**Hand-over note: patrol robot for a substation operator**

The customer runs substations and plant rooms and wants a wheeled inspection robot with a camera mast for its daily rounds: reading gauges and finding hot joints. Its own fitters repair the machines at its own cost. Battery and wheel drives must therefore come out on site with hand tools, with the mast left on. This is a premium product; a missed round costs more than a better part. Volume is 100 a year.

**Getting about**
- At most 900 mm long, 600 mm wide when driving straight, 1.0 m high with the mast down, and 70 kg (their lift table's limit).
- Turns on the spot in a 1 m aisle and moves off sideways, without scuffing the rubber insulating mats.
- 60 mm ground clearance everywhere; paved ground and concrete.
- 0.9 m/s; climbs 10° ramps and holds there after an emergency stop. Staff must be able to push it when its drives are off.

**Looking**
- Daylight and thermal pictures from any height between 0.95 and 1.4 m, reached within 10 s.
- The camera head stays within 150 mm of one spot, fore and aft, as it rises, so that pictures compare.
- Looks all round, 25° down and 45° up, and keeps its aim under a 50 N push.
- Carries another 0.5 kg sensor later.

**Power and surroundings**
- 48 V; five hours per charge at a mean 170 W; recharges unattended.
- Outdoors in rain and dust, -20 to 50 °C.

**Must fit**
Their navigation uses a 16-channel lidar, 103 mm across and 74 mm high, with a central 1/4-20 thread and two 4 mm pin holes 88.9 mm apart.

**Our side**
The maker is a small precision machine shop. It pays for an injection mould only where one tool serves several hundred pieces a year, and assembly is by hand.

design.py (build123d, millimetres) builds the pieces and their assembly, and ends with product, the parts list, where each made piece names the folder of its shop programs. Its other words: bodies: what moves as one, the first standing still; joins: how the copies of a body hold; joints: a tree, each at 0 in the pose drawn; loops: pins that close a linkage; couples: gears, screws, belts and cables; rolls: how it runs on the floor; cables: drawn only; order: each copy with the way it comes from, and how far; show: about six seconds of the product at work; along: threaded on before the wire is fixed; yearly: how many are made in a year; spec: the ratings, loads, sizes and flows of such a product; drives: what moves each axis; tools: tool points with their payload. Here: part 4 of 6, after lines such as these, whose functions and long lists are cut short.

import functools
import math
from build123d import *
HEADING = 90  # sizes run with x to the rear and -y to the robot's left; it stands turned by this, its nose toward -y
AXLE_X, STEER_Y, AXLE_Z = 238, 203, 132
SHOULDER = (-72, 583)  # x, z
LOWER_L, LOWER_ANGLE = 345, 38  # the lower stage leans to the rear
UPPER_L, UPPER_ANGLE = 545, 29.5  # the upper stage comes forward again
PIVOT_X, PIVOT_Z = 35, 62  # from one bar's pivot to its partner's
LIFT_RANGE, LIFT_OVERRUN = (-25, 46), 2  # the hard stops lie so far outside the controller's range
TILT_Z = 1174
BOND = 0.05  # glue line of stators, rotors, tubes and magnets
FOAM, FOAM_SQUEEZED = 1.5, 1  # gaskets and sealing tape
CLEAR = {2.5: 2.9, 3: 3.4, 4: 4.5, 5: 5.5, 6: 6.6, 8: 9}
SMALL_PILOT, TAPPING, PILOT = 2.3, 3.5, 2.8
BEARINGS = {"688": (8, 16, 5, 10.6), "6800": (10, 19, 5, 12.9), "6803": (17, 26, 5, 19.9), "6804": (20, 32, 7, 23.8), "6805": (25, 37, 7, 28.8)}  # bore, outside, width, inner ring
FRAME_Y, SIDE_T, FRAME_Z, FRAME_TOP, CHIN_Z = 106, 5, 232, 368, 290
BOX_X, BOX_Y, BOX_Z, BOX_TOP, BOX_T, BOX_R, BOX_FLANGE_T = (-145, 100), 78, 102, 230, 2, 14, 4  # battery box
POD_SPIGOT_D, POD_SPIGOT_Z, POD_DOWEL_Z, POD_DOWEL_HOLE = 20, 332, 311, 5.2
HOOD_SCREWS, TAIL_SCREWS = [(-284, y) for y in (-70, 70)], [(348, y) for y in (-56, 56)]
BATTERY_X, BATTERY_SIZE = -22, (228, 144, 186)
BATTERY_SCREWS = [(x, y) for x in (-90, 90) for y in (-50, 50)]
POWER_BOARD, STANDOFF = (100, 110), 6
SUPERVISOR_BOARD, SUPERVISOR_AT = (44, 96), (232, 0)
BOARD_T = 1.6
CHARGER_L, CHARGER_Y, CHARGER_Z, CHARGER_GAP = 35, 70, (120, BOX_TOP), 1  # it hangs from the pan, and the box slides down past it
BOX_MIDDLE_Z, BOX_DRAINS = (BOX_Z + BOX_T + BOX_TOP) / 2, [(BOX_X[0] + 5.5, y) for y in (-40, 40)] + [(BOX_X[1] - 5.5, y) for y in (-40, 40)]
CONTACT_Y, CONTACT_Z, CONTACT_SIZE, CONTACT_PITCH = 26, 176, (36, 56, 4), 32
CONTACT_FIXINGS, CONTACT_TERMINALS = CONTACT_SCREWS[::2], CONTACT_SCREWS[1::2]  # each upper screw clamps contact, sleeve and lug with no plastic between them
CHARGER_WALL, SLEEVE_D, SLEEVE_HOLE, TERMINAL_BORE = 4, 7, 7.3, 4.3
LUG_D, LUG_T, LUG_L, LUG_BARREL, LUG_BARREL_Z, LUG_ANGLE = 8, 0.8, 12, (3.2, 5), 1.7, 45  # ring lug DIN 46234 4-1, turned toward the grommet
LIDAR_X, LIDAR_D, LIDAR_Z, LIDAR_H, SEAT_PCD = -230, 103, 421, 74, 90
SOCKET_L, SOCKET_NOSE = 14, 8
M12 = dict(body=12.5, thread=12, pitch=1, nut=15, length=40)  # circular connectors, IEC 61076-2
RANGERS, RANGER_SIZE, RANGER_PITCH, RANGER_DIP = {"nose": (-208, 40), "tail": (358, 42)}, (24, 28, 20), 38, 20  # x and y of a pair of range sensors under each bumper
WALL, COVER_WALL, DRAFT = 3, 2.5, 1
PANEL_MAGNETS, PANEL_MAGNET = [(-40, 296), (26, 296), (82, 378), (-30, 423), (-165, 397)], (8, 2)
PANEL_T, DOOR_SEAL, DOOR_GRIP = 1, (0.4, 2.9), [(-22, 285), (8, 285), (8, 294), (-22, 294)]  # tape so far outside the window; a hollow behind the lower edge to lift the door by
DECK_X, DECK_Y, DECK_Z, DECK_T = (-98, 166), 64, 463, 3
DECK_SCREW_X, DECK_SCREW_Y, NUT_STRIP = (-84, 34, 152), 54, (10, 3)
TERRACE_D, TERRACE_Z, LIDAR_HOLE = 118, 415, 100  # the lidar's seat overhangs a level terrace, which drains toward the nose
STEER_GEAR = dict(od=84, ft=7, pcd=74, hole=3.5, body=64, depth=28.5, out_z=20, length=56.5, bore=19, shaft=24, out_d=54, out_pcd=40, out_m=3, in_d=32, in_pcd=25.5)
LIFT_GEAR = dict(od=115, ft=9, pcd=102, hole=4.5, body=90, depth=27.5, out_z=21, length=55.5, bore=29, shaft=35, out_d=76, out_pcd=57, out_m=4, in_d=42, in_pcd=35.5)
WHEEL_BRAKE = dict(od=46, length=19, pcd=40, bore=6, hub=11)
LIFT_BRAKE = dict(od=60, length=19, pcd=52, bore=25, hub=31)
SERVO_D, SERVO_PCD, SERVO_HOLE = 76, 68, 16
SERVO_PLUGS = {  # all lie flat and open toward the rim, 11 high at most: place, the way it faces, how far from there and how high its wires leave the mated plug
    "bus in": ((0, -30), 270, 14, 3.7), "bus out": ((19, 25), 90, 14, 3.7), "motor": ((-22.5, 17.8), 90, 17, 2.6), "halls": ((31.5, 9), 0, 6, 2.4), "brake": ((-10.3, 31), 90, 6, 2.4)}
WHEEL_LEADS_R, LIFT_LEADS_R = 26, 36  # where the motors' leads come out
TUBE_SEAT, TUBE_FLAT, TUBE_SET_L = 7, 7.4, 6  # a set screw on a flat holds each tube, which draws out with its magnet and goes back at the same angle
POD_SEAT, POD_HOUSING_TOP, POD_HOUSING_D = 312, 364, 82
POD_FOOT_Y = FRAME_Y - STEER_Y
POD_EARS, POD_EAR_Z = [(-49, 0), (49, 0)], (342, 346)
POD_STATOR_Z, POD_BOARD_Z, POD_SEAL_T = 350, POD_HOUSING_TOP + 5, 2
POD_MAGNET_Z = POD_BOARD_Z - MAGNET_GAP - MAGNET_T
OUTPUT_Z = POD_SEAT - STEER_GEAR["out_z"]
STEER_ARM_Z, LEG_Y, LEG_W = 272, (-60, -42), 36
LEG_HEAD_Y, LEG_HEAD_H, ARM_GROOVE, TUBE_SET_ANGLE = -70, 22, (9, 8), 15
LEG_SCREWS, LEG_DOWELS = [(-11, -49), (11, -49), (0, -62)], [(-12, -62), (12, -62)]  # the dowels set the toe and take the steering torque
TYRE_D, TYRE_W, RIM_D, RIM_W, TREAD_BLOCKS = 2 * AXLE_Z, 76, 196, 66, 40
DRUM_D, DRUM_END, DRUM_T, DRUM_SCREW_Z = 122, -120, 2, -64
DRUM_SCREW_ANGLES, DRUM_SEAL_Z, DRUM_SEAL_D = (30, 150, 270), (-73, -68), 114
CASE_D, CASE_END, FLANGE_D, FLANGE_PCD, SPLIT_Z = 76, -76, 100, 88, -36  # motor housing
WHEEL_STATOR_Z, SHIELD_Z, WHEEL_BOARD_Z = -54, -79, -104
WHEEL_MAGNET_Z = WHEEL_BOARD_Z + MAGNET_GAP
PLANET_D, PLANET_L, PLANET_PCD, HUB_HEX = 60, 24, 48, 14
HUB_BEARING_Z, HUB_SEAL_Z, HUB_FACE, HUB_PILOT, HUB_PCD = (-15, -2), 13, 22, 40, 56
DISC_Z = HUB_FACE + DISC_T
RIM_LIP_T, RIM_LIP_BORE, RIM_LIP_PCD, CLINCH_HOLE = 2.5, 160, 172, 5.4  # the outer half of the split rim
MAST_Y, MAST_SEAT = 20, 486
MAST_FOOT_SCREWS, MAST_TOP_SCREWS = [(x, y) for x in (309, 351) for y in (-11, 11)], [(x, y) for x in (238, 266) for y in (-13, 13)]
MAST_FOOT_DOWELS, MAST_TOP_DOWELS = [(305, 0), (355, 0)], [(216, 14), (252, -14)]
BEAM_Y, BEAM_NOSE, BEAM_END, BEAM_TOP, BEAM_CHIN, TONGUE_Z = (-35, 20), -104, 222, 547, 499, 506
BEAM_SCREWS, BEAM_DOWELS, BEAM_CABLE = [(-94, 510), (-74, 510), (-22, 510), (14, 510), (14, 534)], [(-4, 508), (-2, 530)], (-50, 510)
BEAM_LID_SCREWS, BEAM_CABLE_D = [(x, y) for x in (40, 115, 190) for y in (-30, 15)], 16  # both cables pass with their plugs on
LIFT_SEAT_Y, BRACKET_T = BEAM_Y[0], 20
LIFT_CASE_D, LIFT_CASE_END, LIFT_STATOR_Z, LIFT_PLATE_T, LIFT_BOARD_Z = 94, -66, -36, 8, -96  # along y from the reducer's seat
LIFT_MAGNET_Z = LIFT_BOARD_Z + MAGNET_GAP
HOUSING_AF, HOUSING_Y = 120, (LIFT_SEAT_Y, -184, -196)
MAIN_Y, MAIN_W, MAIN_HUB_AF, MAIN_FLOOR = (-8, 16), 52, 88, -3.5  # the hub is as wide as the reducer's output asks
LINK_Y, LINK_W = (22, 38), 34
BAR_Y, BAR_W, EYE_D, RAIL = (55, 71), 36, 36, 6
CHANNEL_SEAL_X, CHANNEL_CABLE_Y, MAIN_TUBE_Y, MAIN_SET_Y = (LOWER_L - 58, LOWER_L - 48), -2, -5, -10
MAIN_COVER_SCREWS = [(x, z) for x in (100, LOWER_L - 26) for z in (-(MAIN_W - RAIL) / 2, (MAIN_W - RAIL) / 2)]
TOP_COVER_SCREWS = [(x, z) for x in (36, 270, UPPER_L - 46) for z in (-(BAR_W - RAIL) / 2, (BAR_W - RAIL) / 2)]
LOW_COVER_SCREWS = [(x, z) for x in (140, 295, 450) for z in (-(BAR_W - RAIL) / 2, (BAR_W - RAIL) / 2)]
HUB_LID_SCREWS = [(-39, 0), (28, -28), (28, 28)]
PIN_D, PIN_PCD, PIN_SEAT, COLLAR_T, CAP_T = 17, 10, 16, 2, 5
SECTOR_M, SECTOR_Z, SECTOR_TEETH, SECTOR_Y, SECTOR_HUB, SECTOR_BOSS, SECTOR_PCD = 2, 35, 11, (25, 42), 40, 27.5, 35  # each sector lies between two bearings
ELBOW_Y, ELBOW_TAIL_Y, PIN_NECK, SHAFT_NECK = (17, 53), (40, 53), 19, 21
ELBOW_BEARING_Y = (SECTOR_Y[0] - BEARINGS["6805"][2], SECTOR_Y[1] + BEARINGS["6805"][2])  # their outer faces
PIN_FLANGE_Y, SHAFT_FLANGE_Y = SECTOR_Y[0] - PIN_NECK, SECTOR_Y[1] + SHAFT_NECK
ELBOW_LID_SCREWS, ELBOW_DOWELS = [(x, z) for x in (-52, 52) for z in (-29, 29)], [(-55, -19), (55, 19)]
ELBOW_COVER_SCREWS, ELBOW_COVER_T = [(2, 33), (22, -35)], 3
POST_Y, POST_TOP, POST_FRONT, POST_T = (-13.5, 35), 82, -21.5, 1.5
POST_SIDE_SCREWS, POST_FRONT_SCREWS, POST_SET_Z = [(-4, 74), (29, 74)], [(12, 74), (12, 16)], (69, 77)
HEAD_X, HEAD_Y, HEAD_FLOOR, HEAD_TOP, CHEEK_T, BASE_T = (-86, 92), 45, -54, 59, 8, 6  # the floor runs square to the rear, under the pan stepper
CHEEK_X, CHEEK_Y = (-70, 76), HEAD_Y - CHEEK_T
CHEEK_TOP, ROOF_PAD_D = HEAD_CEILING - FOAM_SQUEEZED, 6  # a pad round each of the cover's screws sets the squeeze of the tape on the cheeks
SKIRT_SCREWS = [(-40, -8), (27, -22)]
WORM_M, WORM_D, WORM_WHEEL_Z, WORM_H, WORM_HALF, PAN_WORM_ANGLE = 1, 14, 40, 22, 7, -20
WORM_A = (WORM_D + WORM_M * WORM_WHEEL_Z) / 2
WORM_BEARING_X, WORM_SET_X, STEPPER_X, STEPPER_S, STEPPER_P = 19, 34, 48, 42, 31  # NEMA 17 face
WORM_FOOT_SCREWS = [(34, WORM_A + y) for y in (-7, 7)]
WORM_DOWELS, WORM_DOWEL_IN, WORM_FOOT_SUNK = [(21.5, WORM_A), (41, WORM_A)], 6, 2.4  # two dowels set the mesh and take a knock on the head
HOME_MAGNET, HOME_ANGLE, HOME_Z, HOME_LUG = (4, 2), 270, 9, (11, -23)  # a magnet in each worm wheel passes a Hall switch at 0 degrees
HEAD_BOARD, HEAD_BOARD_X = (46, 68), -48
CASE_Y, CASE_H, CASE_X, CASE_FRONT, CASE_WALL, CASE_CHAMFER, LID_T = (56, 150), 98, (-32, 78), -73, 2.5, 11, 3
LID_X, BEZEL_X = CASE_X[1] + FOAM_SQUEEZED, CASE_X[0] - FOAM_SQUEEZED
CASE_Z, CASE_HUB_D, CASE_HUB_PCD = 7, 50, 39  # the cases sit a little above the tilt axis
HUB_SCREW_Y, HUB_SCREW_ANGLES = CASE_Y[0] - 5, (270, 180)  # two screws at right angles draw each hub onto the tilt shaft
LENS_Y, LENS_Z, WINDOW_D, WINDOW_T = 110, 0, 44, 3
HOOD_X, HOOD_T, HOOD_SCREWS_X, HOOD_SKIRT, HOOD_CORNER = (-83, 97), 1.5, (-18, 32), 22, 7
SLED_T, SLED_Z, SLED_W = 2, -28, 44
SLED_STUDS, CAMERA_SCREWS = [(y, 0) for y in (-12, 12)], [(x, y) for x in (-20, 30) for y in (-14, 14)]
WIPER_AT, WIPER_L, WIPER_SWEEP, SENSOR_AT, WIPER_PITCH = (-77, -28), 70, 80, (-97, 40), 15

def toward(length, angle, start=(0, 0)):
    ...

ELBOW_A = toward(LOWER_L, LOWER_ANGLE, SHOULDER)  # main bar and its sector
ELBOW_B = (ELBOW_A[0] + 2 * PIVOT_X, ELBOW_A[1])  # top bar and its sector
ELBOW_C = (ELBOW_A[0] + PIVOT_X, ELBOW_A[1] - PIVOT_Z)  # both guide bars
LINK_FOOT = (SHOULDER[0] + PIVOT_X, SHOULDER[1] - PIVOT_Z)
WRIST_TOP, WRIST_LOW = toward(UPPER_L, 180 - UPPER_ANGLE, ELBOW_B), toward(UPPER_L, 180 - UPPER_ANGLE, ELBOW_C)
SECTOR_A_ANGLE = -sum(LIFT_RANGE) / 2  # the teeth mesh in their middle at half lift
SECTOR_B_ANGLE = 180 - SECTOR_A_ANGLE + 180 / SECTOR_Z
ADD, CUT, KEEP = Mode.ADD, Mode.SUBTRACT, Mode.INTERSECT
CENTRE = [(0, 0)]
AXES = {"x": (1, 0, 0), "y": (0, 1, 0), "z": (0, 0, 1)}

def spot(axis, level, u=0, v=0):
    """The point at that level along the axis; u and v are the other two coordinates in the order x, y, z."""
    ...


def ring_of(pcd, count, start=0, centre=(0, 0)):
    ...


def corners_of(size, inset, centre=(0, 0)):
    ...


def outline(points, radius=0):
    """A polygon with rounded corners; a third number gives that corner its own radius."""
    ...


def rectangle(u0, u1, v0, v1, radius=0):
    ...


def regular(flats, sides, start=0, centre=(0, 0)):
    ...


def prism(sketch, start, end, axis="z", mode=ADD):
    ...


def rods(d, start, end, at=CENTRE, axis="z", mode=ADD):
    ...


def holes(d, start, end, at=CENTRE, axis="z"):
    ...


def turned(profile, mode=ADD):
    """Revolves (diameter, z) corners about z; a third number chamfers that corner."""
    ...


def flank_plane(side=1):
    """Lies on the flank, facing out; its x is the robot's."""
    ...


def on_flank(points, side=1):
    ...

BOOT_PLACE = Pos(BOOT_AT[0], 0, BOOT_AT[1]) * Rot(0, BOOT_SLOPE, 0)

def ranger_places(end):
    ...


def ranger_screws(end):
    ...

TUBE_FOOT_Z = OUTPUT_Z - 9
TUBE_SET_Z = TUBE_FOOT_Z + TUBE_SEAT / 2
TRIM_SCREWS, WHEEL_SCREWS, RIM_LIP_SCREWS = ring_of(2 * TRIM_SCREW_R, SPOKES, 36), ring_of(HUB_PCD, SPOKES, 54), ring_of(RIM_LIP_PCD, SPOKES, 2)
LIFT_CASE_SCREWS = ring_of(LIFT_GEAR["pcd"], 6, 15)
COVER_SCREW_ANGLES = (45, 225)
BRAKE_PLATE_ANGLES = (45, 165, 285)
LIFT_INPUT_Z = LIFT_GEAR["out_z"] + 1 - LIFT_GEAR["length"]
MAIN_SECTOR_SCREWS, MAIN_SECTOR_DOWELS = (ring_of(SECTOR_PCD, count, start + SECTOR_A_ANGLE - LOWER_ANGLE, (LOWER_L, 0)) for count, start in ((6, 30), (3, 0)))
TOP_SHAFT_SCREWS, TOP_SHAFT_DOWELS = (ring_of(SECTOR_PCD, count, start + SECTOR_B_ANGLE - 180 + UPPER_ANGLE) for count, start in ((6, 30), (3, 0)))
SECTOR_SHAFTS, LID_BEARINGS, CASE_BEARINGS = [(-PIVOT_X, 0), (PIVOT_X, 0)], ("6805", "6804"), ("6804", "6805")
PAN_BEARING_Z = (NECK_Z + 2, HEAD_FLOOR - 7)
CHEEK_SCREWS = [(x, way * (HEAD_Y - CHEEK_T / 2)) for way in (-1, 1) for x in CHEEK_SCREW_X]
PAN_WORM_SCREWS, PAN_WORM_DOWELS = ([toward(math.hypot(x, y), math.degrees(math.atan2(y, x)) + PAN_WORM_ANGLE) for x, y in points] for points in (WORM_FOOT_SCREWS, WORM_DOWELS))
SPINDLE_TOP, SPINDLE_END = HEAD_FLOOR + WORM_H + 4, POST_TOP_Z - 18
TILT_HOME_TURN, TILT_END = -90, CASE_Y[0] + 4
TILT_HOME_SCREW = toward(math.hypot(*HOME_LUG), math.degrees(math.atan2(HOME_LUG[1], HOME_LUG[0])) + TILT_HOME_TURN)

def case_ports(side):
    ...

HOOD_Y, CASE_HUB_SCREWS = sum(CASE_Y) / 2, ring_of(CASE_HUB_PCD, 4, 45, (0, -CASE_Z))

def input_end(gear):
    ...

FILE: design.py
def make_home_switch():
    """About the worm wheel's axis, its face 1.5 from the hub."""
    with BuildPart() as switch:
        prism(rectangle(-5, 5, -26.5, -19, 1), 0, HOME_Z + 4)
        prism(rectangle(0, HOME_LUG[0] + 4, -26.5, -19.5, 1), 0, 3)
        holes(CLEAR[3], 0, 3, [HOME_LUG])
    return switch.part


def make_range_sensor():
    """It hangs below z = 0 and looks along -x, from level down to the floor 0.3 m away."""
    length, width, height = RANGER_SIZE
    with BuildPart() as sensor:
        prism(outline([(-length / 2, 0), (height * math.tan(math.radians(RANGER_DIP)) - length / 2, -height), (length / 2, -height), (length / 2, 0)]), -width / 2, width / 2, "y")
        with Locations(Plane(sensor.faces().sort_by(Axis.X)[0])):
            Cylinder(6, 1, mode=CUT)
        prism(rectangle(-5, 5, -RANGER_PITCH / 2 - 5, RANGER_PITCH / 2 + 5, 4), -3, 0)
        holes(TAPPING + 0.3, -3, 0, ring_of(RANGER_PITCH, 2, 90))
    return sensor.part


def make_cable_socket(size=M12):
    """Its body lies below z = 0 and its threaded nose above."""
    body, thread = size["body"] - BOND, size["thread"]
    with BuildPart() as socket:
        turned([(0, -SOCKET_L), (body, -SOCKET_L, 0.4), (body, 0), (thread, 0), (thread, SOCKET_NOSE, 0.5), (0.75 * thread, SOCKET_NOSE), (0.75 * thread, 1), (0, 1)])
    return socket.part


def make_cable_plug(size=M12, angled=False):
    """As it sits on its socket; the cable leaves an angled one along x."""
    top, thread, nut = 26 if angled else size["length"], size["thread"], size["nut"]
    with BuildPart() as plug:
        turned([(thread, 1), (nut, 1, 0.5), (nut, 13), (thread + 1, 14), (thread + 1, top, 1), (0, top), (0, SOCKET_NOSE), (thread, SOCKET_NOSE)])
        if angled:
            rods(10, 0, 22, [(0, top - 7)], "x")
    return plug.part


def make_panel_switch():
    """The one-piece body of a 22 mm switch; the panel's face is z = 0."""
    with BuildPart() as body:
        turned([(0, -38), (20, -38, 1), (20, -13), (22, -13), (22, 0), (29.5, 0), (29.5, 11, 1.2), (18, 11), (18, 4), (0, 4)])
    return body.part


def make_panel_nut():
    with BuildPart() as nut:
        prism(outline(regular(28, 8)), -9, -3)
        holes(22, -9, -3)
    return nut.part


def make_stop_head():
    with BuildPart() as head:
        turned([(0, 4), (18, 4), (18, 20), (40, 20, 1.5), (40, 39), (0, 39)])
        fillet(head.edges().filter_by(GeomType.CIRCLE).group_by(Axis.Z)[-1], 9)
    return head.part


def make_switch_lock():
    with BuildPart() as lock:
        turned([(0, 4), (18, 4), (18, 13, 0.6), (0, 13)])
        prism(rectangle(-4, 4, -1, 1), 12, 13, mode=CUT)
    return lock.part


def make_camera(top=32, back=50):
    """A camera module on its sled, the lens looking along -x."""
    lens, front = [(0, LENS_Z)], CASE_FRONT + 7
    with BuildPart() as camera:
        prism(rectangle(-SLED_W / 2, SLED_W / 2, SLED_Z, top, 2), -40, back, "x")
        rods(40, front, -40, lens, "x")
        holes(34, front, front + 2, lens, "x")
        prism(rectangle(-7, 7, -4, 4), back, back + 4, "x")  # keyed socket
        holes(3, SLED_Z, SLED_Z + 5, CAMERA_SCREWS)
    return camera.part


def make_window():
    with BuildPart() as window:
        rods(WINDOW_D, 0, WINDOW_T, axis="x")
    return window.part


def make_light_sensor():
    with BuildPart() as sensor:
        turned([(0, 0), (6, 0), (6, 5), (7.5, 5), (7.5, 8), (0, 8)])
    return sensor.part


# ================================================================ boards
def make_servo_board():
    with BuildPart() as board:
        rods(SERVO_D, 0, BOARD_T)
        holes(SERVO_HOLE, 0, BOARD_T)
        holes(3.2, 0, BOARD_T, ring_of(SERVO_PCD, 3, 90))
        holes(3, 0, BOARD_T, [toward(1.73, angle, at) for name, (at, angle, *wires) in SERVO_PLUGS.items() if "bus" in name])  # the headers' pegs
    return board.part


def square_board(size, margin):
    with BuildPart() as board:
        prism(rectangle(-size[0] / 2, size[0] / 2, -size[1] / 2, size[1] / 2, 2), 0, BOARD_T)
        holes(3.2, 0, BOARD_T, corners_of(size, margin))
    return board.part


def make_power_board():
    return square_board(POWER_BOARD, 5)


def make_supervisor_board():
    return square_board(SUPERVISOR_BOARD, 4)


def make_head_board():
    return square_board(HEAD_BOARD, 4)


# ================================================================ how it goes together
PLACES, BODIES, JOINS = {}, {"chassis": []}, []
JOINTS, COUPLES, DRIVES, WHEELS, CABLES = [], [], [], [], []
X, Y, Z = Vector(1, 0, 0), Vector(0, 1, 0), Vector(0, 0, 1)
THREAD_LOCK = " with thread lock"  # the robot shakes: every machine screw comes with a nylon patch; a liquid would crack the plastics
HERE, FLIP, STAND = Location(), Rot(0, 180, 0), Rot(0, 0, HEADING)


def facing(origin, z_dir, x_dir=None):
    return Plane(origin, x_dir=x_dir, z_dir=z_dir).location


def listed(vector):
    return [round(v, 4) for v in vector]


class Bench:
    """A group that is built aside, step by step, in a frame of its own; new copies belong to its body."""

    def __init__(self, name, body, frame=HERE):
        self.name, self.body, self.frame, self.steps = name, body, frame, []

    def at(self, *point):
        return listed((STAND * self.frame * Pos(*point)).position)

    def way(self, direction):
        return listed(Vector(self.at(*direction)) - Vector(self.at(0, 0, 0)))

    def copy(self, piece, place=HERE, body=None):
        piece += THREAD_LOCK if " screw M" in piece else ""
        PLACES.setdefault(piece, []).append(STAND * self.frame * place)
        name = f"{piece}-{len(PLACES[piece])}"
        BODIES.setdefault(body or self.body, []).append(name)
        return name

    def step(self, copies, way=None, travel=0):
        moves = {} if way is None else {"path": [self.way(move) for move in way]} if isinstance(way, list) else {"from": self.way(way), "travel": travel}
        self.steps.append({"put": copies, **moves})

    def put(self, piece, place=HERE, way=None, travel=0, body=None, **joins):
        name = self.copy(piece, place, body)
        self.step([name], way, travel)
        JOINS.extend([name, other, kind] for kind, other in joins.items())
        return name

    def pour(self, piece, place, into, body=None):
        """Sealant, which is its own glue."""
        name = self.copy(piece, place, body)
        self.steps.append({"put": [name], "in_place": "poured"})
        JOINS.append([name, into, "glue"])

    def unit(self, parts, place, way=None, travel=0):
        """The parts of one bought unit, each with its body."""
        names = [self.copy(piece, place, body) for piece, body in parts]
        self.step(names, way, travel)
        return names

    def fit(self, group, way, travel=0):
        self.steps.append({"group": group.name, "steps": group.steps})
        self.step(["@" + group.name], way, travel)

    def several(self, piece, places, travel, body=None):
        """Fasteners that come along their own z; those that lie alike go in at one step."""
        batches = {}
        for place in places:
            out = (place * Pos(Z)).position - place.position
            batches.setdefault(tuple(listed(out)), []).append(self.copy(piece, place, body))
        for out, names in batches.items():
            self.step(names, Vector(out), travel)
        return [name for names in batches.values() for name in names]

    def screws(self, piece, level, points, out=1, axis="z", body=None, deep=0):
        length = float(piece.split("x")[-1].split("+")[-1])
        return self.several(piece, [facing(spot(axis, level, *p), Vector(AXES[axis]) * out) for p in points], length + deep + 2, body)

    def radial_screws(self, piece, radius, level, angles, body=None, frame=HERE, deep=0):
        return self.several(piece, [frame * facing((*toward(radius, a), level), (*toward(1, a), 0)) for a in angles], float(piece.split("x")[-1]) + deep + 2, body)

    def dowels(self, piece, level, points, seat, out=1, axis="z", deep=0):
        """Each is pressed into the seat until its leading end lies at that level."""
        places = [facing(spot(axis, level, *p), Vector(AXES[axis]) * out) for p in points]
        JOINS.extend([dowel, seat, "press"] for dowel in self.several(piece, places, float(piece.split("x")[-1]) + deep + 2))

    def bearing(self, size, place, way, travel, seat, inner_body, join="press"):
        inner, outer = self.unit([(f"Bearing {size} inner ring", inner_body), (f"Bearing {size} outer ring", None)], place, way, travel)
        JOINS.append([outer, seat, join])
        return inner

    def board(self, piece, place, standoff, holes_at):
        """A board on standoffs that screw into the face at place."""
        height, up = float(standoff.split("x")[1].split("+")[0]), (place * Pos(Z)).position - place.position
        self.several(standoff, [place * Pos(p) for p in holes_at], 10)
        name = self.put(piece, place * Pos(0, 0, height), up, 20)
        self.several("Cap screw M3x5", [place * Pos(*p, height + BOARD_T) for p in holes_at], 7)
        return name

    def hinge(self, name, on, moves, at, axis, limits=None):
        JOINTS.append({"name": name, "type": "hinge", "on": on, "moves": moves, "at": self.at(*at), "axis": self.way(axis), **({"range": list(limits)} if limits else {})})

    def route(self, body, *points):
        return [[body, self.at(*p)] for p in points]


def pressed(shaft, *rings):
    JOINS.extend([ring, shaft, "press"] for ring in rings)


def cable(d, *route):
    """Each point's direction follows from its neighbours."""
    points = [Vector(p) for body, p in route]
    ways = [points[min(k + 1, len(points) - 1)] - points[max(k - 1, 0)] for k in range(len(points))]
    CABLES.append({"d": d, "finish": "black rubber", "through": [[body, p, listed(way.normalized())] for (body, p), way in zip(route, ways)]})


SERVO_HOLES = ring_of(SERVO_PCD, 3, 90)


def build_wheel_drive(tag, frame):
    fork, wheel, rotor = f"{tag} fork", f"{tag} wheel", f"{tag} wheel rotor"
    face, (inner, outer) = LEG_Y[1], HUB_BEARING_Z

    spindle = Bench(f"{tag} motor shaft", rotor, frame)
    shaft = spindle.put("Wheel motor shaft")
    bearing = [("Bearing 688 inner ring", None), ("Bearing 688 outer ring", fork)]
    front_ring, front_outer = spindle.unit(bearing, Pos(0, 0, face - 6), Z, 18)
    rear_ring, rear_outer = spindle.unit(bearing, Pos(0, 0, CASE_END - 1), -Z, 32)
    pressed(shaft, front_ring, rear_ring)
    magnets = spindle.put("Wheel rotor", Pos(0, 0, WHEEL_STATOR_Z) * FLIP, -Z, 50, glue=shaft)

    back = Bench(f"{tag} end shield", fork, frame)
    shield = back.put("End shield")
    back.put("Lead bush", Pos(WHEEL_LEADS_R, 0, CASE_END + 4), Z, 9, press=shield)

    hub_unit = Bench(f"{tag} hub", fork, frame)
    hub_housing = hub_unit.put("Hub housing")
    first = hub_unit.bearing("6805", Pos(0, 0, outer), Z, 30, hub_housing, wheel)
    hub_unit.put("Hub seal", Pos(0, 0, HUB_SEAL_Z - 0.5) * FLIP, Z, 10, press=hub_housing)
    hub = hub_unit.put("Wheel hub", HERE, Z, 45, wheel)  # a sleeve backs the first bearing's inner ring
    second = hub_unit.bearing("6805", Pos(0, 0, inner), -Z, 30, hub_housing, wheel)  # pressed by both its rings at once
    pressed(hub, first, second)
    hub_unit.put("Circlip 25", Pos(0, 0, inner - 1.2), -Z, 25, wheel, snap=hub)
    shod = Bench(f"{tag} rim and tyre", wheel, frame)
    rim = shod.put("Rim")
    JOINS.extend([nut, rim, "press"] for nut in shod.several("Clinch nut M4", [facing((*p, HUB_FACE), -Z) for p in RIM_LIP_SCREWS], RIM_W))
    shod.put("Rim ring", HERE, -Z, 14, weld=rim)
    tyre = shod.put("Tyre", HERE, Z, TYRE_W, press=rim)
    shod.put("Rim lip", HERE, Z, 16)
    shod.screws("Button screw M4x8", DISC_Z + RIM_LIP_T, RIM_LIP_SCREWS)
    hub_unit.fit(shod, Z, 70)
    hub_unit.screws("Button screw M6x10", DISC_Z, WHEEL_SCREWS, body=wheel)
    hub_unit.put("Wheel trim", HERE, Z, 30, wheel)
    hub_unit.screws("Tapping screw 2.9x13", HUB_FACE, TRIM_SCREWS, -1, body=wheel)

    drive = Bench(f"{tag} wheel drive", fork, frame)
    housing = drive.put("Wheel motor housing")
    case, sun, carrier = drive.unit([("Planetary reducer case", None), ("Planetary reducer sun", rotor), ("Planetary reducer carrier", wheel)], Pos(0, 0, face), Z, 10)
    drive.screws("Sunk screw M3x10", face - 6, ring_of(PLANET_PCD, 4, 45), -1)
    stator = drive.put("Wheel stator", Pos(0, 0, WHEEL_STATOR_Z) * FLIP, -Z, 30, glue=housing)
    drive.fit(spindle, -Z, 46)
    drive.fit(back, -Z, 32)
    JOINS.extend([[front_outer, housing, "glue"], [rear_outer, shield, "glue"]])
    drive.screws("Standoff M3x25+8", SHIELD_Z, SERVO_HOLES, -1)
    drive.unit([("Wheel brake body", None), ("Wheel brake disc", rotor)], Pos(0, 0, SHIELD_Z) * FLIP, -Z, 30)
    drive.screws("Cap screw M3x25", SHIELD_Z - WHEEL_BRAKE["length"], ring_of(WHEEL_BRAKE["pcd"], 3, 30), -1)
    target = Bench(f"{tag} magnet", rotor, frame * Pos(0, 0, WHEEL_MAGNET_Z))
    target.put("Wheel encoder magnet", HERE, -Z, 8, glue=target.put("Magnet carrier"))
    drive.fit(target, -Z, 12)
    drive.screws("Sunk screw M2.5x8", WHEEL_MAGNET_Z, CENTRE, -1, body=rotor)
    drive.fit(hub_unit, Z, 25)

    drive.hinge(wheel, fork, wheel, (0, 0, 0), Z)
    drive.hinge(rotor, fork, rotor, (0, 0, WHEEL_STATOR_Z), Z)
    COUPLES.append({"follows": rotor, "drive": wheel, "ratio": 25, "between": [sun, carrier], "unit": True})
    DRIVES.append({"joint": wheel, "by": [stator, magnets], "rated": 10, "peak": 25, "speed": 450, "brake": True})
    WHEELS.append([wheel, tyre])
    return drive


def build_corner(tag, frame):
    fork, rotor, steering, gear = f"{tag} fork", f"{tag} steering rotor", f"{tag} steering", STEER_GEAR
    axle, input_z = facing((0, 0, AXLE_Z), Y, -X), POD_SEAT - input_end(gear)

    carrier = Bench(f"{tag} carrier", fork, frame)
    arm = carrier.put("Steering arm")
    for p in LEG_DOWELS:
        carrier.put("Dowel 5x16", Pos(*p, STEER_ARM_Z - 8), -Z, 12, press=arm)
    leg = carrier.put("Carrier leg", axle, -Z, 12)
    carrier.screws("Cap screw M6x25", STEER_ARM_Z + 13, LEG_SCREWS)
    carrier.put("Drum seal", axle, -Y, 8, glue=leg)
    carrier.pour("Cable potting", axle, leg)  # once the wheel's cores lie in the groove

    pod = Bench(f"{tag} corner", "chassis", frame)
    housing = pod.put("Pod housing")
    pod.put("Dowel 5x16", facing((0, POD_FOOT_Y - SIDE_T, POD_DOWEL_Z), Y), -Y, 14, press=housing)
    seat = Pos(0, 0, POD_SEAT) * FLIP
    case, output, wave = pod.copy("Steering reducer housing", Rot(0, 0, 15) * seat), pod.copy("Steering reducer output", seat, fork), pod.copy("Steering wave generator", Rot(0, 0, 15) * seat, rotor)
    pod.step([case, output, wave], -Z, 50)
    pod.screws("Cap screw M3x12", POD_SEAT - gear["ft"], ring_of(gear["pcd"], 12, 15), -1)
    hub = pod.put("Steering rotor hub", Pos(0, 0, input_z) * Rot(0, 0, 15), Z, 25, rotor)
    pod.screws("Cap screw M3x16", input_z + 12.5, ring_of(gear["in_pcd"], 6, 15), body=rotor)
    magnets = pod.put("Steering rotor", Pos(0, 0, POD_STATOR_Z), Z, 20, rotor, glue=hub)
    stator = pod.put("Steering stator", Pos(0, 0, POD_STATOR_Z), Z, 22, glue=housing)
    pod.put("Pod cup", HERE, -Z, 60)
    pod.fit(carrier, -Z, 90)
    pod.screws("Cap screw M3x12", OUTPUT_Z - 8, ring_of(gear["out_pcd"], 12), -1, body=fork)
    sealed = Bench(f"{tag} tube", fork, frame)
    tube = sealed.put("Steering tube", Pos(0, 0, TUBE_FOOT_Z) * Rot(0, 0, TUBE_SET_ANGLE))
    sealed.put("Steering tube seal", Pos(0, 0, TUBE_FOOT_Z + 1), -Z, 8, press=tube)
    sealed.put("Encoder ring magnet", Pos(0, 0, POD_MAGNET_Z), Z, 8, glue=tube)
    pod.fit(sealed, Z, 90)
    pod.radial_screws("Set screw M3x6", TUBE_FLAT + TUBE_SET_L, TUBE_SET_Z, [TUBE_SET_ANGLE], fork, deep=17)
    pod.pour("Groove potting", HERE, arm, fork)
    pod.put("Pod seal", HERE, Z, 8, glue=housing)
    board = pod.board("Servo board", Pos(0, 0, POD_HOUSING_TOP), "Standoff M3x5+6", SERVO_HOLES)
    pod.put("Board bush", Pos(0, 0, POD_BOARD_Z + BOARD_T), Z, 16, press=board)  # grips the wheel's cores, so that no twist reaches their plug
    pod.put("Pod cap", HERE, Z, 45)
    pod.screws("Tapping screw 2.9x16", POD_EAR_Z[0] - 3, POD_EARS, -1)
    pod.hinge(steering, "chassis", fork, (0, 0, OUTPUT_Z), Z, (-90, 90))
    pod.hinge(rotor, "chassis", rotor, (0, 0, POD_STATOR_Z), Z)
    COUPLES.append({"follows": rotor, "drive": steering, "ratio": -100, "between": [wave, output], "unit": True})
    DRIVES.append({"joint": steering, "by": [stator, magnets], "rated": 24, "peak": 54, "speed": 90})

    pod.fit(build_wheel_drive(tag, frame * axle), Y, 70)
    inboard = Bench(pod.name, fork, frame * axle)
    inboard.steps = pod.steps
    inboard.screws("Cap screw M5x25", LEG_Y[1] - 10, ring_of(FLANGE_PCD, 6), -1)
    inboard.put("Servo board", Pos(0, 0, WHEEL_BOARD_Z) * FLIP, -Z, 15)
    inboard.screws("Cap screw M3x5", WHEEL_BOARD_Z - BOARD_T, SERVO_HOLES, -1)
    inboard.put("Drum", HERE, -Z, 62)
    inboard.radial_screws("Button screw M3x6", DRUM_D / 2, DRUM_SCREW_Z, DRUM_SCREW_ANGLES)
    return pod


def build_worm_set(name, frame, phase):
    """A stepper, its worm and their bracket, about the worm wheel's axis."""
    body, axis = f"{name} worm", facing((0, WORM_A, WORM_H), X, Z)
    bench = Bench(f"{name} worm set", "head", frame)
    bracket = bench.put("Worm bracket")
    ring = bench.bearing("6800", axis * Pos(0, 0, WORM_BEARING_X), X, 32, bracket, body, "glue")
    worm = bench.put("Worm", axis * Rot(0, 0, phase), -X, 28, body)
    pressed(worm, ring)
    bench.put("Circlip 10", axis * Pos(0, 0, WORM_BEARING_X + 5), X, 26, body, snap=worm)
    face = axis * Pos(0, 0, STEPPER_X)
    motor = [bench.copy(f"{name.capitalize()} stepper", face * Rot(180, 0, 0)), bench.copy(f"{name.capitalize()} stepper shaft", face * Rot(0, 0, phase) * Rot(180, 0, 0), body)]
    bench.step(motor, X, 28)
    bench.screws("Cap screw M3x8", STEPPER_X - 4, corners_of((STEPPER_P, STEPPER_P), 0, (WORM_A, WORM_H)), -1, "x")
    bench.radial_screws("Set screw M2.5x3", 5, WORM_SET_X, [phase], body, axis)
    bench.hinge(body, "head", body, (0, WORM_A, WORM_H), X)
    return bench, worm, motor


def build_camera_case(side, frame):
    hand, lens_y = "Right" if side > 0 else "Left", side * LENS_Y
    bench = Bench(f"{hand} camera", "cameras", frame)
    case = bench.put(f"{hand} camera case")
    hub = facing((0, side * HEAD_Y, 0), Y * side, X * -side)
    bench.put("Case hub", Pos(0, 0, -CASE_Z) * hub, Y * -side, 10)
    bench.screws("Sunk screw M4x16", side * (HEAD_Y + 1), CASE_HUB_SCREWS, -side, "y")

    turn = HERE if side > 0 else Rot(180, 0, 0)
    for end, start, way in ((CASE_X[1], CASE_X[1], X), (CASE_X[0], CASE_X[0] - FOAM, -X)):
        bench.put("Case gasket", Pos(start, 0, 0) * turn, way, 4, glue=case)
        bench.several("Gasket shim", [facing((end, *p), way) for p in case_ports(side)], 4)

    sled, studs = Bench(f"{hand} camera sled", "cameras", frame), [(lens_y + y, z) for y, z in SLED_STUDS]
    lid = sled.put("Case lid", turn)
    for p in studs:
        sled.put("Weld stud M4", facing((LID_X, *p), X), -X, 4, weld=lid)
    sled.put("Camera sled", Pos(0, lens_y, 0), -X, 10)
    sled.several("Flange nut M4", [facing((LID_X - SLED_T, *p), -X) for p in studs], 8)
    sled.put("Thermal camera" if side > 0 else "Zoom camera", Pos(0, lens_y, 0), Z, 10)
    sled.screws("Button screw M3x6", SLED_Z - SLED_T, [(x, lens_y + y) for x, y in CAMERA_SCREWS], -1)
    bench.fit(sled, X, 150)
    bench.screws("Button screw M3x10", LID_X + LID_T, case_ports(side), 1, "x")

    front = Bench(f"{hand} camera front", "cameras", frame)
    bezel = front.put(f"{hand} bezel")
    front.put("Germanium window" if side > 0 else "Glass window", Pos(CASE_FRONT, lens_y, LENS_Z), -X, 6, glue=bezel)
    if side < 0:
        front.put("Light sensor", facing((CASE_FRONT, *SENSOR_AT), X), X, 45, glue=bezel)
        motor = [front.copy("Wiper gearmotor", facing((CASE_FRONT + 5, *WIPER_AT), -X, Z)), front.copy("Wiper gearmotor shaft", facing((CASE_FRONT + 5, *WIPER_AT), -X, Y), "wiper")]
        front.step(motor, X, 50)
        JOINS.append([motor[0], bezel, "glue"])  # its face is bedded in sealant
        front.screws("Sunk screw M2.5x8", CASE_FRONT, [(WIPER_AT[0], WIPER_AT[1] + way * WIPER_PITCH / 2) for way in (-1, 1)], -1, "x")
        wiper = Bench("wiper", "wiper", frame * Pos(CASE_FRONT, *WIPER_AT))
        arm = wiper.put("Wiper arm")
        wiper.put("Wiper blade", HERE, X, 6, glue=arm)
        front.fit(wiper, -X, 10)
        JOINS.append([arm, motor[1], "glue"])
        wiper.hinge("wiper", "cameras", "wiper", (0, 0, 0), X, (0, WIPER_SWEEP))
        DRIVES.append({"joint": "wiper", "by": motor, "rated": 0.2, "peak": 0.5, "speed": 120})
    bench.fit(front, -X, 55)
    bench.screws("Cap screw M3x45", CASE_FRONT + 3, case_ports(side), -1, "x")
    bench.put("Hood", HERE if side > 0 else Pos(sum(HOOD_X), 0, 0) * Rot(0, 0, 180), Z, 35)
    bench.screws("Button screw M3x6", CASE_H / 2 + HOOD_T, [(x, side * HOOD_Y) for x in HOOD_SCREWS_X])
    return bench, hub


HEAD_FRAME = Pos(WRIST_TOP[0], 0, TILT_Z)
PAN_WORM_PHASE, TILT_WORM_PHASE = 170, 90  # the worms' turn at which their threads lie in the wheels' gaps


def add_home_magnet(bench, wheel, place, body):
    out = Vector(*toward(1, HOME_ANGLE))
    seat = place * facing(out * (17.3 - HOME_MAGNET[1]) + Z * HOME_Z, out)
    JOINS.append([*bench.several("Home magnet", [seat], 4, body), wheel, "glue"])


def build_head():
    floor, cheek = Pos(0, 0, HEAD_FLOOR), facing((0, CHEEK_Y, 0), -Y, X)
    yoke = Bench("yoke", "head", HEAD_FRAME)
    right = yoke.put("Right cheek")
    rings = [yoke.bearing("6805", facing((0, HEAD_Y, 0), -Y), Y, 10, right, "cameras")]
    shaft = yoke.put("Tilt shaft", facing((0, 0, 0), -Y, X), -Y, 25, "cameras")
    tilt_wheel = yoke.put("Worm wheel", cheek * Rot(0, 0, TILT_HOME_TURN), -Y, 100, "cameras")
    yoke.radial_screws("Set screw M4x6", 17.5, 9, [270], "cameras", cheek)
    add_home_magnet(yoke, tilt_wheel, cheek * Rot(0, 0, TILT_HOME_TURN), "cameras")
    yoke.put("Home switch", cheek * Rot(0, 0, TILT_HOME_TURN), -X, 20)
    yoke.screws("Button screw M3x10", CHEEK_Y - 3, [TILT_HOME_SCREW], -1, "y")
    tilt_set, tilt_worm, tilt_motor = build_worm_set("tilt", HEAD_FRAME * cheek, TILT_WORM_PHASE)
    yoke.fit(tilt_set, Z, 55)
    yoke.dowels("Dowel 4x12", CHEEK_Y - WORM_DOWEL_IN, WORM_DOWELS, right, 1, "y", 2)
    yoke.screws("Button screw M4x12", HEAD_Y - WORM_FOOT_SUNK, WORM_FOOT_SCREWS, 1, "y")
    other = Bench("left cheek", "head", HEAD_FRAME)
    left = other.put("Left cheek")
    rings.append(other.bearing("6805", facing((0, -HEAD_Y, 0), Y), -Y, 10, left, "cameras"))
    yoke.fit(other, -Y, 28)
    pressed(shaft, *rings)
    for side, plate in ((1, right), (-1, left)):
        yoke.put("Tilt shaft seal", facing((0, side * (TILT_END - 6), 0), Y * side), Y * side, 8, "cameras", press=shaft)
        for x, way in zip(CHEEK_X, (-X, X)):
            yoke.put("Cheek seal", Plane((x, side * (HEAD_Y - CHEEK_T / 2), 0), x_dir=way, z_dir=Z).location, way, 4, glue=plate)
        yoke.put("Roof seal", Pos(0, side * (HEAD_Y - CHEEK_T / 2), CHEEK_TOP), Z, 4, glue=plate)

    head = Bench("head", "head", HEAD_FRAME)
    base = head.put("Head base")
    first = head.bearing("6805", Pos(0, 0, PAN_BEARING_Z[0]), -Z, 12, base, "post")
    spindle = head.put("Pan spindle", HERE, -Z, 60, "post")  # a sleeve backs the first bearing's inner ring
    second = head.bearing("6805", Pos(0, 0, PAN_BEARING_Z[1]), Z, 36, base, "post")  # pressed by both its rings at once
    pressed(spindle, first, second)
    head.put("Head socket", Pos(0, 0, SPINDLE_END) * FLIP, -Z, 18, "post", glue=spindle)  # the slip ring's leads end here
    pan_wheel = head.put("Worm wheel", floor, Z, 30, "post")
    head.radial_screws("Set screw M4x6", 17.5, 9, [0], "post", floor)
    add_home_magnet(head, pan_wheel, floor, "post")
    head.put("Home switch", floor, -Y, 25)
    head.screws("Button screw M3x8", HEAD_FLOOR + 3, [HOME_LUG])
    slip_ring = head.unit([("Slip ring case", "post"), ("Slip ring rotor", None)], Pos(0, 0, SPINDLE_TOP), Z, 24)
    JOINS.append([slip_ring[0], spindle, "glue"])
    pan_set, pan_worm, pan_motor = build_worm_set("pan", HEAD_FRAME * floor * Rot(0, 0, PAN_WORM_ANGLE), PAN_WORM_PHASE)
    head.fit(pan_set, Vector(*toward(1, 90 + PAN_WORM_ANGLE)), 60)
    head.dowels("Dowel 4x12", HEAD_FLOOR + WORM_DOWEL_IN, PAN_WORM_DOWELS, base, -1)
    head.screws("Button screw M4x12", HEAD_FLOOR - BASE_T + WORM_FOOT_SUNK, PAN_WORM_SCREWS, -1)
    head.put("Head skirt", HERE, -Z, 62)
    head.screws("Tapping screw 2.9x16", HEAD_FLOOR, SKIRT_SCREWS)
    head.board("Head board", floor * Pos(HEAD_BOARD_X, 0, 0), "Standoff M3x6+6", corners_of(HEAD_BOARD, 4))
    head.fit(yoke, Z, 50)
    head.screws("Sunk screw M3x12", HEAD_FLOOR - BASE_T, CHEEK_SCREWS, -1)
    head.put("Floor seal", HERE, X, 20, glue=base)
    head.put("Head cover", HERE, Z, 120)
    head.screws("Sunk screw M3x10", HEAD_TOP, CHEEK_SCREWS)
    for side in (-1, 1):
        camera, hub = build_camera_case(side, HEAD_FRAME * Pos(0, 0, CASE_Z))
        head.fit(camera, Y * side, 20)
        head.radial_screws("Button screw M4x16", CASE_HUB_D / 2, HUB_SCREW_Y - HEAD_Y, HUB_SCREW_ANGLES, "cameras", hub)

    head.hinge("pan", "post", "head", (0, 0, HEAD_FLOOR), Z, (-180, 180))
    head.hinge("tilt", "head", "cameras", (0, 0, 0), Y, (-30, 50))
    COUPLES.append({"follows": "pan worm", "drive": "pan", "ratio": -WORM_WHEEL_Z, "between": [pan_worm, pan_wheel]})
    COUPLES.append({"follows": "tilt worm", "drive": "tilt", "ratio": -WORM_WHEEL_Z, "between": [tilt_worm, tilt_wheel]})
    DRIVES.append({"joint": "pan", "by": pan_motor, "rated": 1.5, "peak": 2, "speed": 60})
    DRIVES.append({"joint": "tilt", "by": tilt_motor, "rated": 3, "peak": 3.7, "speed": 30})
    return head


def bar_frame(pivot, angle):
    return Pos(pivot[0], 0, pivot[1]) * Rot(0, -angle, 0)


def across(pivot, y, way=1, angle=0):
    """A frame on a pivot's axis whose z runs along y, or against it."""
    return bar_frame(pivot, angle) * facing((0, y, 0), Y * way, X)


SHOULDER_FRAME = across(SHOULDER, LIFT_SEAT_Y)
MAIN_FRAME, LINK_FRAME = bar_frame(SHOULDER, LOWER_ANGLE), bar_frame(LINK_FOOT, LOWER_ANGLE)
TOP_FRAME, LOW_FRAME = bar_frame(ELBOW_B, 180 - UPPER_ANGLE), bar_frame(ELBOW_C, 180 - UPPER_ANGLE)
ELBOW_FRAME, POST_FRAME = bar_frame((ELBOW_C[0], ELBOW_A[1]), 0), bar_frame(WRIST_LOW, 0)
MAIN_SECTOR, TOP_SECTOR = across(ELBOW_A, SECTOR_Y[1], 1, SECTOR_A_ANGLE), across(ELBOW_B, SECTOR_Y[0], -1, SECTOR_B_ANGLE)


def build_bar(piece, body, frame, levels, eyes_at):
    """A bar with two bearings and their spacer in each eye; eyes_at pairs each eye's place with the body of its pin."""
    bench, (near, far) = Bench(body, body, frame), levels
    bar = bench.put(piece)
    for x, pin_body in eyes_at:
        bench.bearing("6803", facing((x, near, 0), Y), -Y, 8, bar, pin_body)
        bench.put("Eye spacer", facing((x, near + BEARINGS["6803"][2], 0), Y), Y, 14, pin_body)
        bench.bearing("6803", facing((x, far, 0), -Y), Y, 8, bar, pin_body)
    return bench, bar


def close_pivot(bench, pivot, y, way, body):
    cap = across(pivot, y, way)
    bench.put("Pivot cap", cap, Y * way, 8, body)
    bench.several("Sunk screw M3x12", [cap * Pos(*p, CAP_T) for p in ring_of(PIN_PCD, 4, 45)], 14, body)

def build_shoulder():
    gear, rotor = LIFT_GEAR, "lift rotor"
    bench = Bench("shoulder", "chassis", SHOULDER_FRAME)
    bracket = bench.put("Shoulder bracket", SHOULDER_FRAME.inverse())
    bench.put("Shoulder seal", SHOULDER_FRAME.inverse(), -Z, 8, glue=bracket)
    output_turn = Rot(0, 0, -LOWER_ANGLE - 15)
    parts = [bench.copy("Lift reducer housing"), bench.copy("Lift reducer output", output_turn, "main bar"), bench.copy("Lift wave generator", HERE, rotor)]
    bench.step(parts, Z, 40)
    bench.screws("Cap screw M4x20", gear["ft"], ring_of(gear["pcd"], 12))
    shaft = bench.put("Shoulder rotor shaft", HERE, -Z, 10, rotor)
    bench.screws("Cap screw M3x20", LIFT_INPUT_Z - 16, ring_of(gear["in_pcd"], 6), -1, body=rotor)
    bench.put("Tube bush", Pos(0, 0, LIFT_CASE_END - LIFT_BRAKE["length"]), -Z, 12, rotor, press=shaft)  # steadies the far end of the magnet's tube
    magnets = bench.put("Lift rotor", Pos(0, 0, LIFT_STATOR_Z) * FLIP, -Z, 55, rotor, glue=shaft)
    case = Bench("shoulder motor", "chassis", SHOULDER_FRAME * Rot(0, 0, 30))
    housing = case.put("Shoulder motor housing")
    stator = case.put("Lift stator", Pos(0, 0, LIFT_STATOR_Z) * FLIP, -Z, 38, glue=housing)
    bench.fit(case, -Z, 70)
    back = Bench(bench.name, "chassis", case.frame)
    back.steps = bench.steps
    back.screws("Cap screw M4x16", -BRACKET_T - 6, LIFT_CASE_SCREWS, -1)
    lid = Bench("brake plate", "chassis", case.frame)
    plate = lid.put("Brake plate")
    lid.put("Long lead bush", Pos(LIFT_LEADS_R, 0, LIFT_CASE_END + LIFT_PLATE_T), Z, 11, press=plate)
    back.fit(lid, -Z, 30)
    back.radial_screws("Button screw M3x10", LIFT_CASE_D / 2, LIFT_CASE_END + LIFT_PLATE_T / 2, BRAKE_PLATE_ANGLES)
    back.step([back.copy("Lift brake body", Pos(0, 0, LIFT_CASE_END) * FLIP), bench.copy("Lift brake disc", Pos(0, 0, LIFT_CASE_END) * FLIP, rotor)], -Z, 24)
    back.screws("Cap screw M3x25", LIFT_CASE_END - LIFT_BRAKE["length"], ring_of(LIFT_BRAKE["pcd"], 3, 30), -1)

    bar = Bench("main bar", "main bar", MAIN_FRAME)
    main = bar.put("Main bar")
    bar.dowels("Dowel 4x10", PIN_FLANGE_Y + 7, MAIN_SECTOR_DOWELS, main, -1, "y", 12)
    bench.fit(bar, Z, 20)
    hub = Bench(bench.name, "main bar", MAIN_FRAME)
    hub.steps = bench.steps
    hub.screws("Cap screw M4x16", MAIN_FLOOR, ring_of(gear["out_pcd"], 12, 15), 1, "y")
    target = Bench("lift magnet", "main bar", MAIN_FRAME)
    tube = target.put("Shoulder tube", facing((0, MAIN_TUBE_Y, 0), -Y, -X))
    target.put("Encoder ring magnet", facing((0, LIFT_SEAT_Y + LIFT_MAGNET_Z, 0), Y), -Y, 8, glue=tube)
    hub.fit(target, -Y, 120)
    hub.screws("Set screw M3x6", -TUBE_FLAT - TUBE_SET_L, [(MAIN_SET_Y, 0)], -1, "x", deep=32)
    back.board("Servo board", Pos(0, 0, LIFT_CASE_END) * FLIP, "Standoff M3x30+6", SERVO_HOLES)

    bench.hinge("lift", "chassis", "main bar", (0, 0, gear["out_z"]), -Z, LIFT_RANGE)
    bench.hinge(rotor, "chassis", rotor, (0, 0, LIFT_STATOR_Z), -Z)
    COUPLES.append({"follows": rotor, "drive": "lift", "ratio": -160, "between": [parts[2], parts[1]], "unit": True})
    DRIVES.append({"joint": "lift", "by": [stator, magnets], "rated": 67, "peak": 176, "speed": 10, "brake": True})
    return bench, main, tube


def build_elbow():
    """The sectors are meshed by their marks in the open case, on the bench; every shaft slides in by hand, one at a time."""
    shafts = ((ELBOW_A, "main bar"), (ELBOW_B, "top bar"))
    top, bar = build_bar("Top bar", "top bar", TOP_FRAME, BAR_Y, [(UPPER_L, "post")])
    top.dowels("Dowel 4x10", SHAFT_FLANGE_Y - 7, TOP_SHAFT_DOWELS, bar, 1, "y", 6)
    shaft = top.put("Sector shaft", TOP_FRAME.inverse() * TOP_SECTOR, Y, 60)
    top.screws("Cap screw M4x10", SHAFT_FLANGE_Y + 3, TOP_SHAFT_SCREWS, 1, "y")

    inner = Bench("elbow lid", "elbow")
    lid = inner.put("Elbow lid", ELBOW_FRAME)
    for size, (pivot, body) in zip(LID_BEARINGS, shafts):
        inner.bearing(size, across(pivot, ELBOW_BEARING_Y[0]), Y, 10, lid, body)

    elbow = Bench("elbow", "elbow")
    bracket = elbow.put("Elbow bracket", ELBOW_FRAME)
    for size, (pivot, body) in zip(CASE_BEARINGS, shafts):
        elbow.bearing(size, across(pivot, SECTOR_Y[1]), -Y, 28, bracket, body)
    for x, z in ELBOW_DOWELS:
        elbow.put("Dowel 4x10", ELBOW_FRAME * facing((x, SECTOR_Y[0] - 5, z), Y), -Y, 8, press=bracket)
    elbow.put("Elbow pin", across(ELBOW_C, ELBOW_TAIL_Y[1]), Y, 34, press=bracket)
    elbow.put("Spacer ring", across(ELBOW_C, LINK_Y[1]), -Y, 22)
    elbow.fit(top, Y, 42)
    sectors = [elbow.put("Gear sector", place, -Y, 32, body) for place, body in ((TOP_SECTOR, "top bar"), (MAIN_SECTOR, "main bar"))]
    elbow.fit(inner, -Y, 16)
    elbow.several("Cap screw M4x12", [ELBOW_FRAME * facing((x, ELBOW_Y[0] + 4.4, z), -Y) for x, z in ELBOW_LID_SCREWS], 18)
    elbow.put("Circlip 20", across(ELBOW_B, ELBOW_BEARING_Y[0], -1), -Y, 8, "top bar", snap=shaft)
    COUPLES.append({"follows": "upper stage", "drive": "elbow", "ratio": 1, "between": sectors})
    return elbow, bracket


def build_arm():
    arm = Bench("arm", "chassis")
    beam = arm.put("Beam")
    foot = Bench("mast", "chassis")
    mast = foot.put("Mast")
    foot.dowels("Dowel 5x16", MAST_SEAT - 8, MAST_TOP_DOWELS, mast)
    foot.dowels("Dowel 5x16", FRAME_TOP + 8, MAST_FOOT_DOWELS, mast, -1)
    arm.fit(foot, -Z, 12)
    arm.screws("Cap screw M6x30", TONGUE_Z, MAST_TOP_SCREWS)
    arm.put("Pivot pin", across(LINK_FOOT, BEAM_Y[1]), Y, 20, press=beam)
    shoulder, main, tube = build_shoulder()
    arm.fit(shoulder, [-Y * 1, Z * 70])
    for dowel in BEAM_DOWELS:
        arm.put("Dowel 5x16", across(dowel, BEAM_Y[0] - 8), -Y, 32, press=beam)  # m6 in H7, drawn at the nominal size
    arm.screws("Cap screw M6x25", LIFT_SEAT_Y - BRACKET_T + 6.5, BEAM_SCREWS, -1, "y")

    arm.fit(build_bar("Lower link", "lower link", LINK_FRAME, LINK_Y, [(0, "chassis"), (LOWER_L, "elbow")])[0], Y, 24)
    close_pivot(arm, LINK_FOOT, LINK_Y[1], 1, "chassis")
    elbow, bracket = build_elbow()
    arm.fit(elbow, Y, 24)
    close_pivot(arm, ELBOW_C, LINK_Y[0], -1, "elbow")
    lower, upper = Bench(arm.name, "main bar", MAIN_FRAME), Bench(arm.name, "top bar", TOP_FRAME)
    lower.steps = upper.steps = arm.steps
    sector_pin = arm.put("Sector pin", MAIN_SECTOR, -Y, 62, "main bar")
    lower.screws("Cap screw M4x12", PIN_FLANGE_Y - 3, MAIN_SECTOR_SCREWS, -1, "y")
    arm.put("Circlip 20", across(ELBOW_A, ELBOW_BEARING_Y[1], 1, 180), Y, 6, "main bar", snap=sector_pin)
    arm.put("Elbow cap", across(ELBOW_A, ELBOW_Y[1] + 0.5, -1), Y, 6, "elbow", press=bracket)

    low = build_bar("Low bar", "low bar", LOW_FRAME, BAR_Y, [(0, "elbow"), (UPPER_L, "post")])[0]
    low.put("Low bar cover", HERE, -Y, 8)
    low.screws("Sunk screw M3x10", BAR_Y[0] - 3, LOW_COVER_SCREWS, -1, "y")
    arm.fit(low, Y, 26)
    close_pivot(arm, ELBOW_C, BAR_Y[1], 1, "elbow")

    wrist = Bench("wrist", "post", POST_FRAME)
    post = wrist.put("Post")
    for pivot in ((0, 0), (PIVOT_X, PIVOT_Z)):
        wrist.put("Pivot pin", across(pivot, BAR_Y[0] - COLLAR_T), Y, 20, press=post)
    wrist.put("Post cover", HERE, -X - Y, 10)
    wrist.screws("Button screw M3x6", POST_Y[0] - POST_T, POST_SIDE_SCREWS, -1, "y")
    wrist.screws("Button screw M3x6", POST_FRONT - POST_T, POST_FRONT_SCREWS, -1, "x")
    arm.fit(wrist, -Y, 24)
    for pivot in (WRIST_LOW, WRIST_TOP):
        close_pivot(arm, pivot, BAR_Y[1], 1, "post")
    arm.fit(build_head(), Z, 32)
    arm.put("Angled head plug", HEAD_FRAME * facing((0, 0, SPINDLE_END), -Z, X), [-Z * 9, X * 40], body="post")
    arm.screws("Set screw M4x8", WRIST_TOP[0] + 17, [(0, WRIST_LOW[1] + z) for z in POST_SET_Z], 1, "x", "post")

    # the made-up head cable now goes down the open arm, its slim plug first, and the covers close over it
    upper.put("Top bar cover", HERE, Y, 14)
    upper.screws("Cap screw M3x16", BAR_Y[1] + 10, TOP_COVER_SCREWS, 1, "y")
    arm.put("Elbow cover", ELBOW_FRAME, -Y, 50, "elbow")
    arm.several("Button screw M3x10", [ELBOW_FRAME * facing((x, ELBOW_Y[0] - ELBOW_COVER_T, z), -Y) for x, z in ELBOW_COVER_SCREWS], 12, "elbow")
    lower.put("Channel seal", HERE, -Y, 16, glue=main)
    lower.put("Main bar cover", HERE, [-Y * 2, X * 20, -Y * 20])
    lower.screws("Sunk screw M3x8", MAIN_Y[0] - 2.5, MAIN_COVER_SCREWS, -1, "y")
    lower.put("Head cable bush", facing((0, MAIN_TUBE_Y, 0), -Y), Y, 30, press=tube)
    lower.put("Hub lid", HERE, Y, 8)
    lower.screws("Sunk screw M3x8", MAIN_Y[1] + 2.5, HUB_LID_SCREWS, 1, "y")
    arm.put("Shoulder cover", HERE, -Y, 130)
    arm.several("Button screw M3x8", [facing(spot("y", LIFT_SEAT_Y - BRACKET_T / 2, *toward(HOUSING_AF / 2, a, SHOULDER)), spot("y", 0, *toward(1, a))) for a in COVER_SCREW_ANGLES], 10)
    arm.put("Beam lid", HERE, -Z, 8)
    arm.screws("Button screw M3x8", MAST_SEAT - 1.5, BEAM_LID_SCREWS, -1)

    for name, on, moves, pivot, y, axis in (("link foot", "chassis", "lower link", LINK_FOOT, LINK_Y, -Y), ("elbow", "main bar", "elbow", ELBOW_A, ELBOW_Y, Y), ("upper stage", "elbow", "top bar", ELBOW_B, ELBOW_Y, Y),
                                            ("low bar pivot", "elbow", "low bar", ELBOW_C, BAR_Y, Y), ("wrist", "top bar", "post", WRIST_TOP, BAR_Y, -Y)):
        arm.hinge(name, on, moves, spot("y", sum(y) / 2, *pivot), axis, LIFT_RANGE)
    return arm


def build_shell():
    bench = Bench("shell", "chassis")
    shell = bench.put("Shell")
    for side, hand in ((-1, "Left"), (1, "Right")):
        plane = flank_plane(side)
        magnets = bench.several("Door magnet", [plane.location * Pos(*p, -PANEL_T - PANEL_MAGNET[1]) for p in on_flank(PANEL_MAGNETS, side)], 8)
        bench.put(f"{hand} door seal", HERE, plane.z_dir, 8, glue=shell)
        panel = bench.put(f"{hand} side panel", plane.location, plane.z_dir, 8)
        JOINS.extend(join for magnet in magnets for join in ([magnet, shell, "glue"], [panel, magnet, "magnet"]))
        bench.put(f"{hand} light strip", HERE, Z, 60, glue=shell)
    bench.put("Hatch seal", Pos(0, 0, DECK_Z - FOAM_SQUEEZED), Z, 5, glue=shell)
    bench.put("Lidar seal", Pos(LIDAR_X, 0, TERRACE_Z), Z, 5, glue=shell)
    for way in (-1, 1):
        bench.put("Nut strip", Pos(0, way * DECK_SCREW_Y, DECK_Z - WALL - NUT_STRIP[1]), -Z, 8, glue=shell)
    for piece, screws in (("Nose former", HOOD_SCREWS), ("Tail former", TAIL_SCREWS)):  # bonded in a jig; the methacrylate takes up the sheet's uneven wall
        former = bench.put(piece, HERE, -Z, 90, glue=shell)
        for x, y in screws:
            bench.put("Insert M3", Pos(x, y, FRAME_TOP) * FLIP, -Z, 6, press=former)
    bench.put("Mast boot", BOOT_PLACE, Z, 5, glue=shell)
    return bench


def build_battery_box():
    box, middle = Bench("battery box", "chassis"), Pos(sum(BOX_X) / 2, 0, 0)
    floor = box.put("Box floor")
    walls = [box.put("Box wall", middle * turn, Z, 10, weld=floor) for turn in (HERE, Pos(0, 0, 2 * BOX_MIDDLE_Z) * Rot(180, 0, 0))]
    flange = box.put("Box flange", HERE, Z, 10)
    JOINS.extend([[*walls, "weld"], *[[flange, wall, "weld"] for wall in walls]])
    box.put("Battery", Pos(BATTERY_X, 0, BOX_Z + BOX_T), Z, 130)
    box.screws("Button screw M6x10", BOX_Z, [(BATTERY_X + x, y) for x, y in BATTERY_SCREWS], -1)
    return box


def lug_place(way):
    """On the inner end of that side's terminal sleeve."""
    return facing((BOX_X[1] + CHARGER_L - CHARGER_WALL, *CONTACT_TERMINALS[way > 0]), -X, (0, *toward(1, 90 + way * LUG_ANGLE)))


def build_charger():
    charger, face = Bench("charger", "chassis"), BOX_X[1] + CHARGER_L
    charger.put("Charging block")
    charger.step([charger.copy("Charging contact", Pos(face, way * CONTACT_Y, CONTACT_Z)) for way in (-1, 1)], X, 8)
    charger.screws("Sunk screw M4x12", face + CONTACT_SIZE[2], CONTACT_FIXINGS, 1, "x")
    charger.several("Nut M4", [facing((face - CHARGER_WALL, *p), -X) for p in CONTACT_FIXINGS], 8)
    charger.screws("Sunk screw M4x16", face + CONTACT_SIZE[2], CONTACT_TERMINALS, 1, "x")
    charger.several("Terminal sleeve", [facing((face, *p), -X) for p in CONTACT_TERMINALS], 14)
    charger.several("Ring lug", [lug_place(way) for way in (-1, 1)], 10)
    charger.several("Nut M4", [lug_place(way) * Pos(0, 0, LUG_T) for way in (-1, 1)], 10)
    return charger


def add_rangers(bench, end, floor):
    bench.step([bench.copy("Range sensor", Pos(*p, floor) * Rot(0, 0, 180 * (end == "tail"))) for p in ranger_places(end)], -Z, 10)
    bench.screws("Tapping screw 3.5x13", floor - 3, ranger_screws(end), -1)
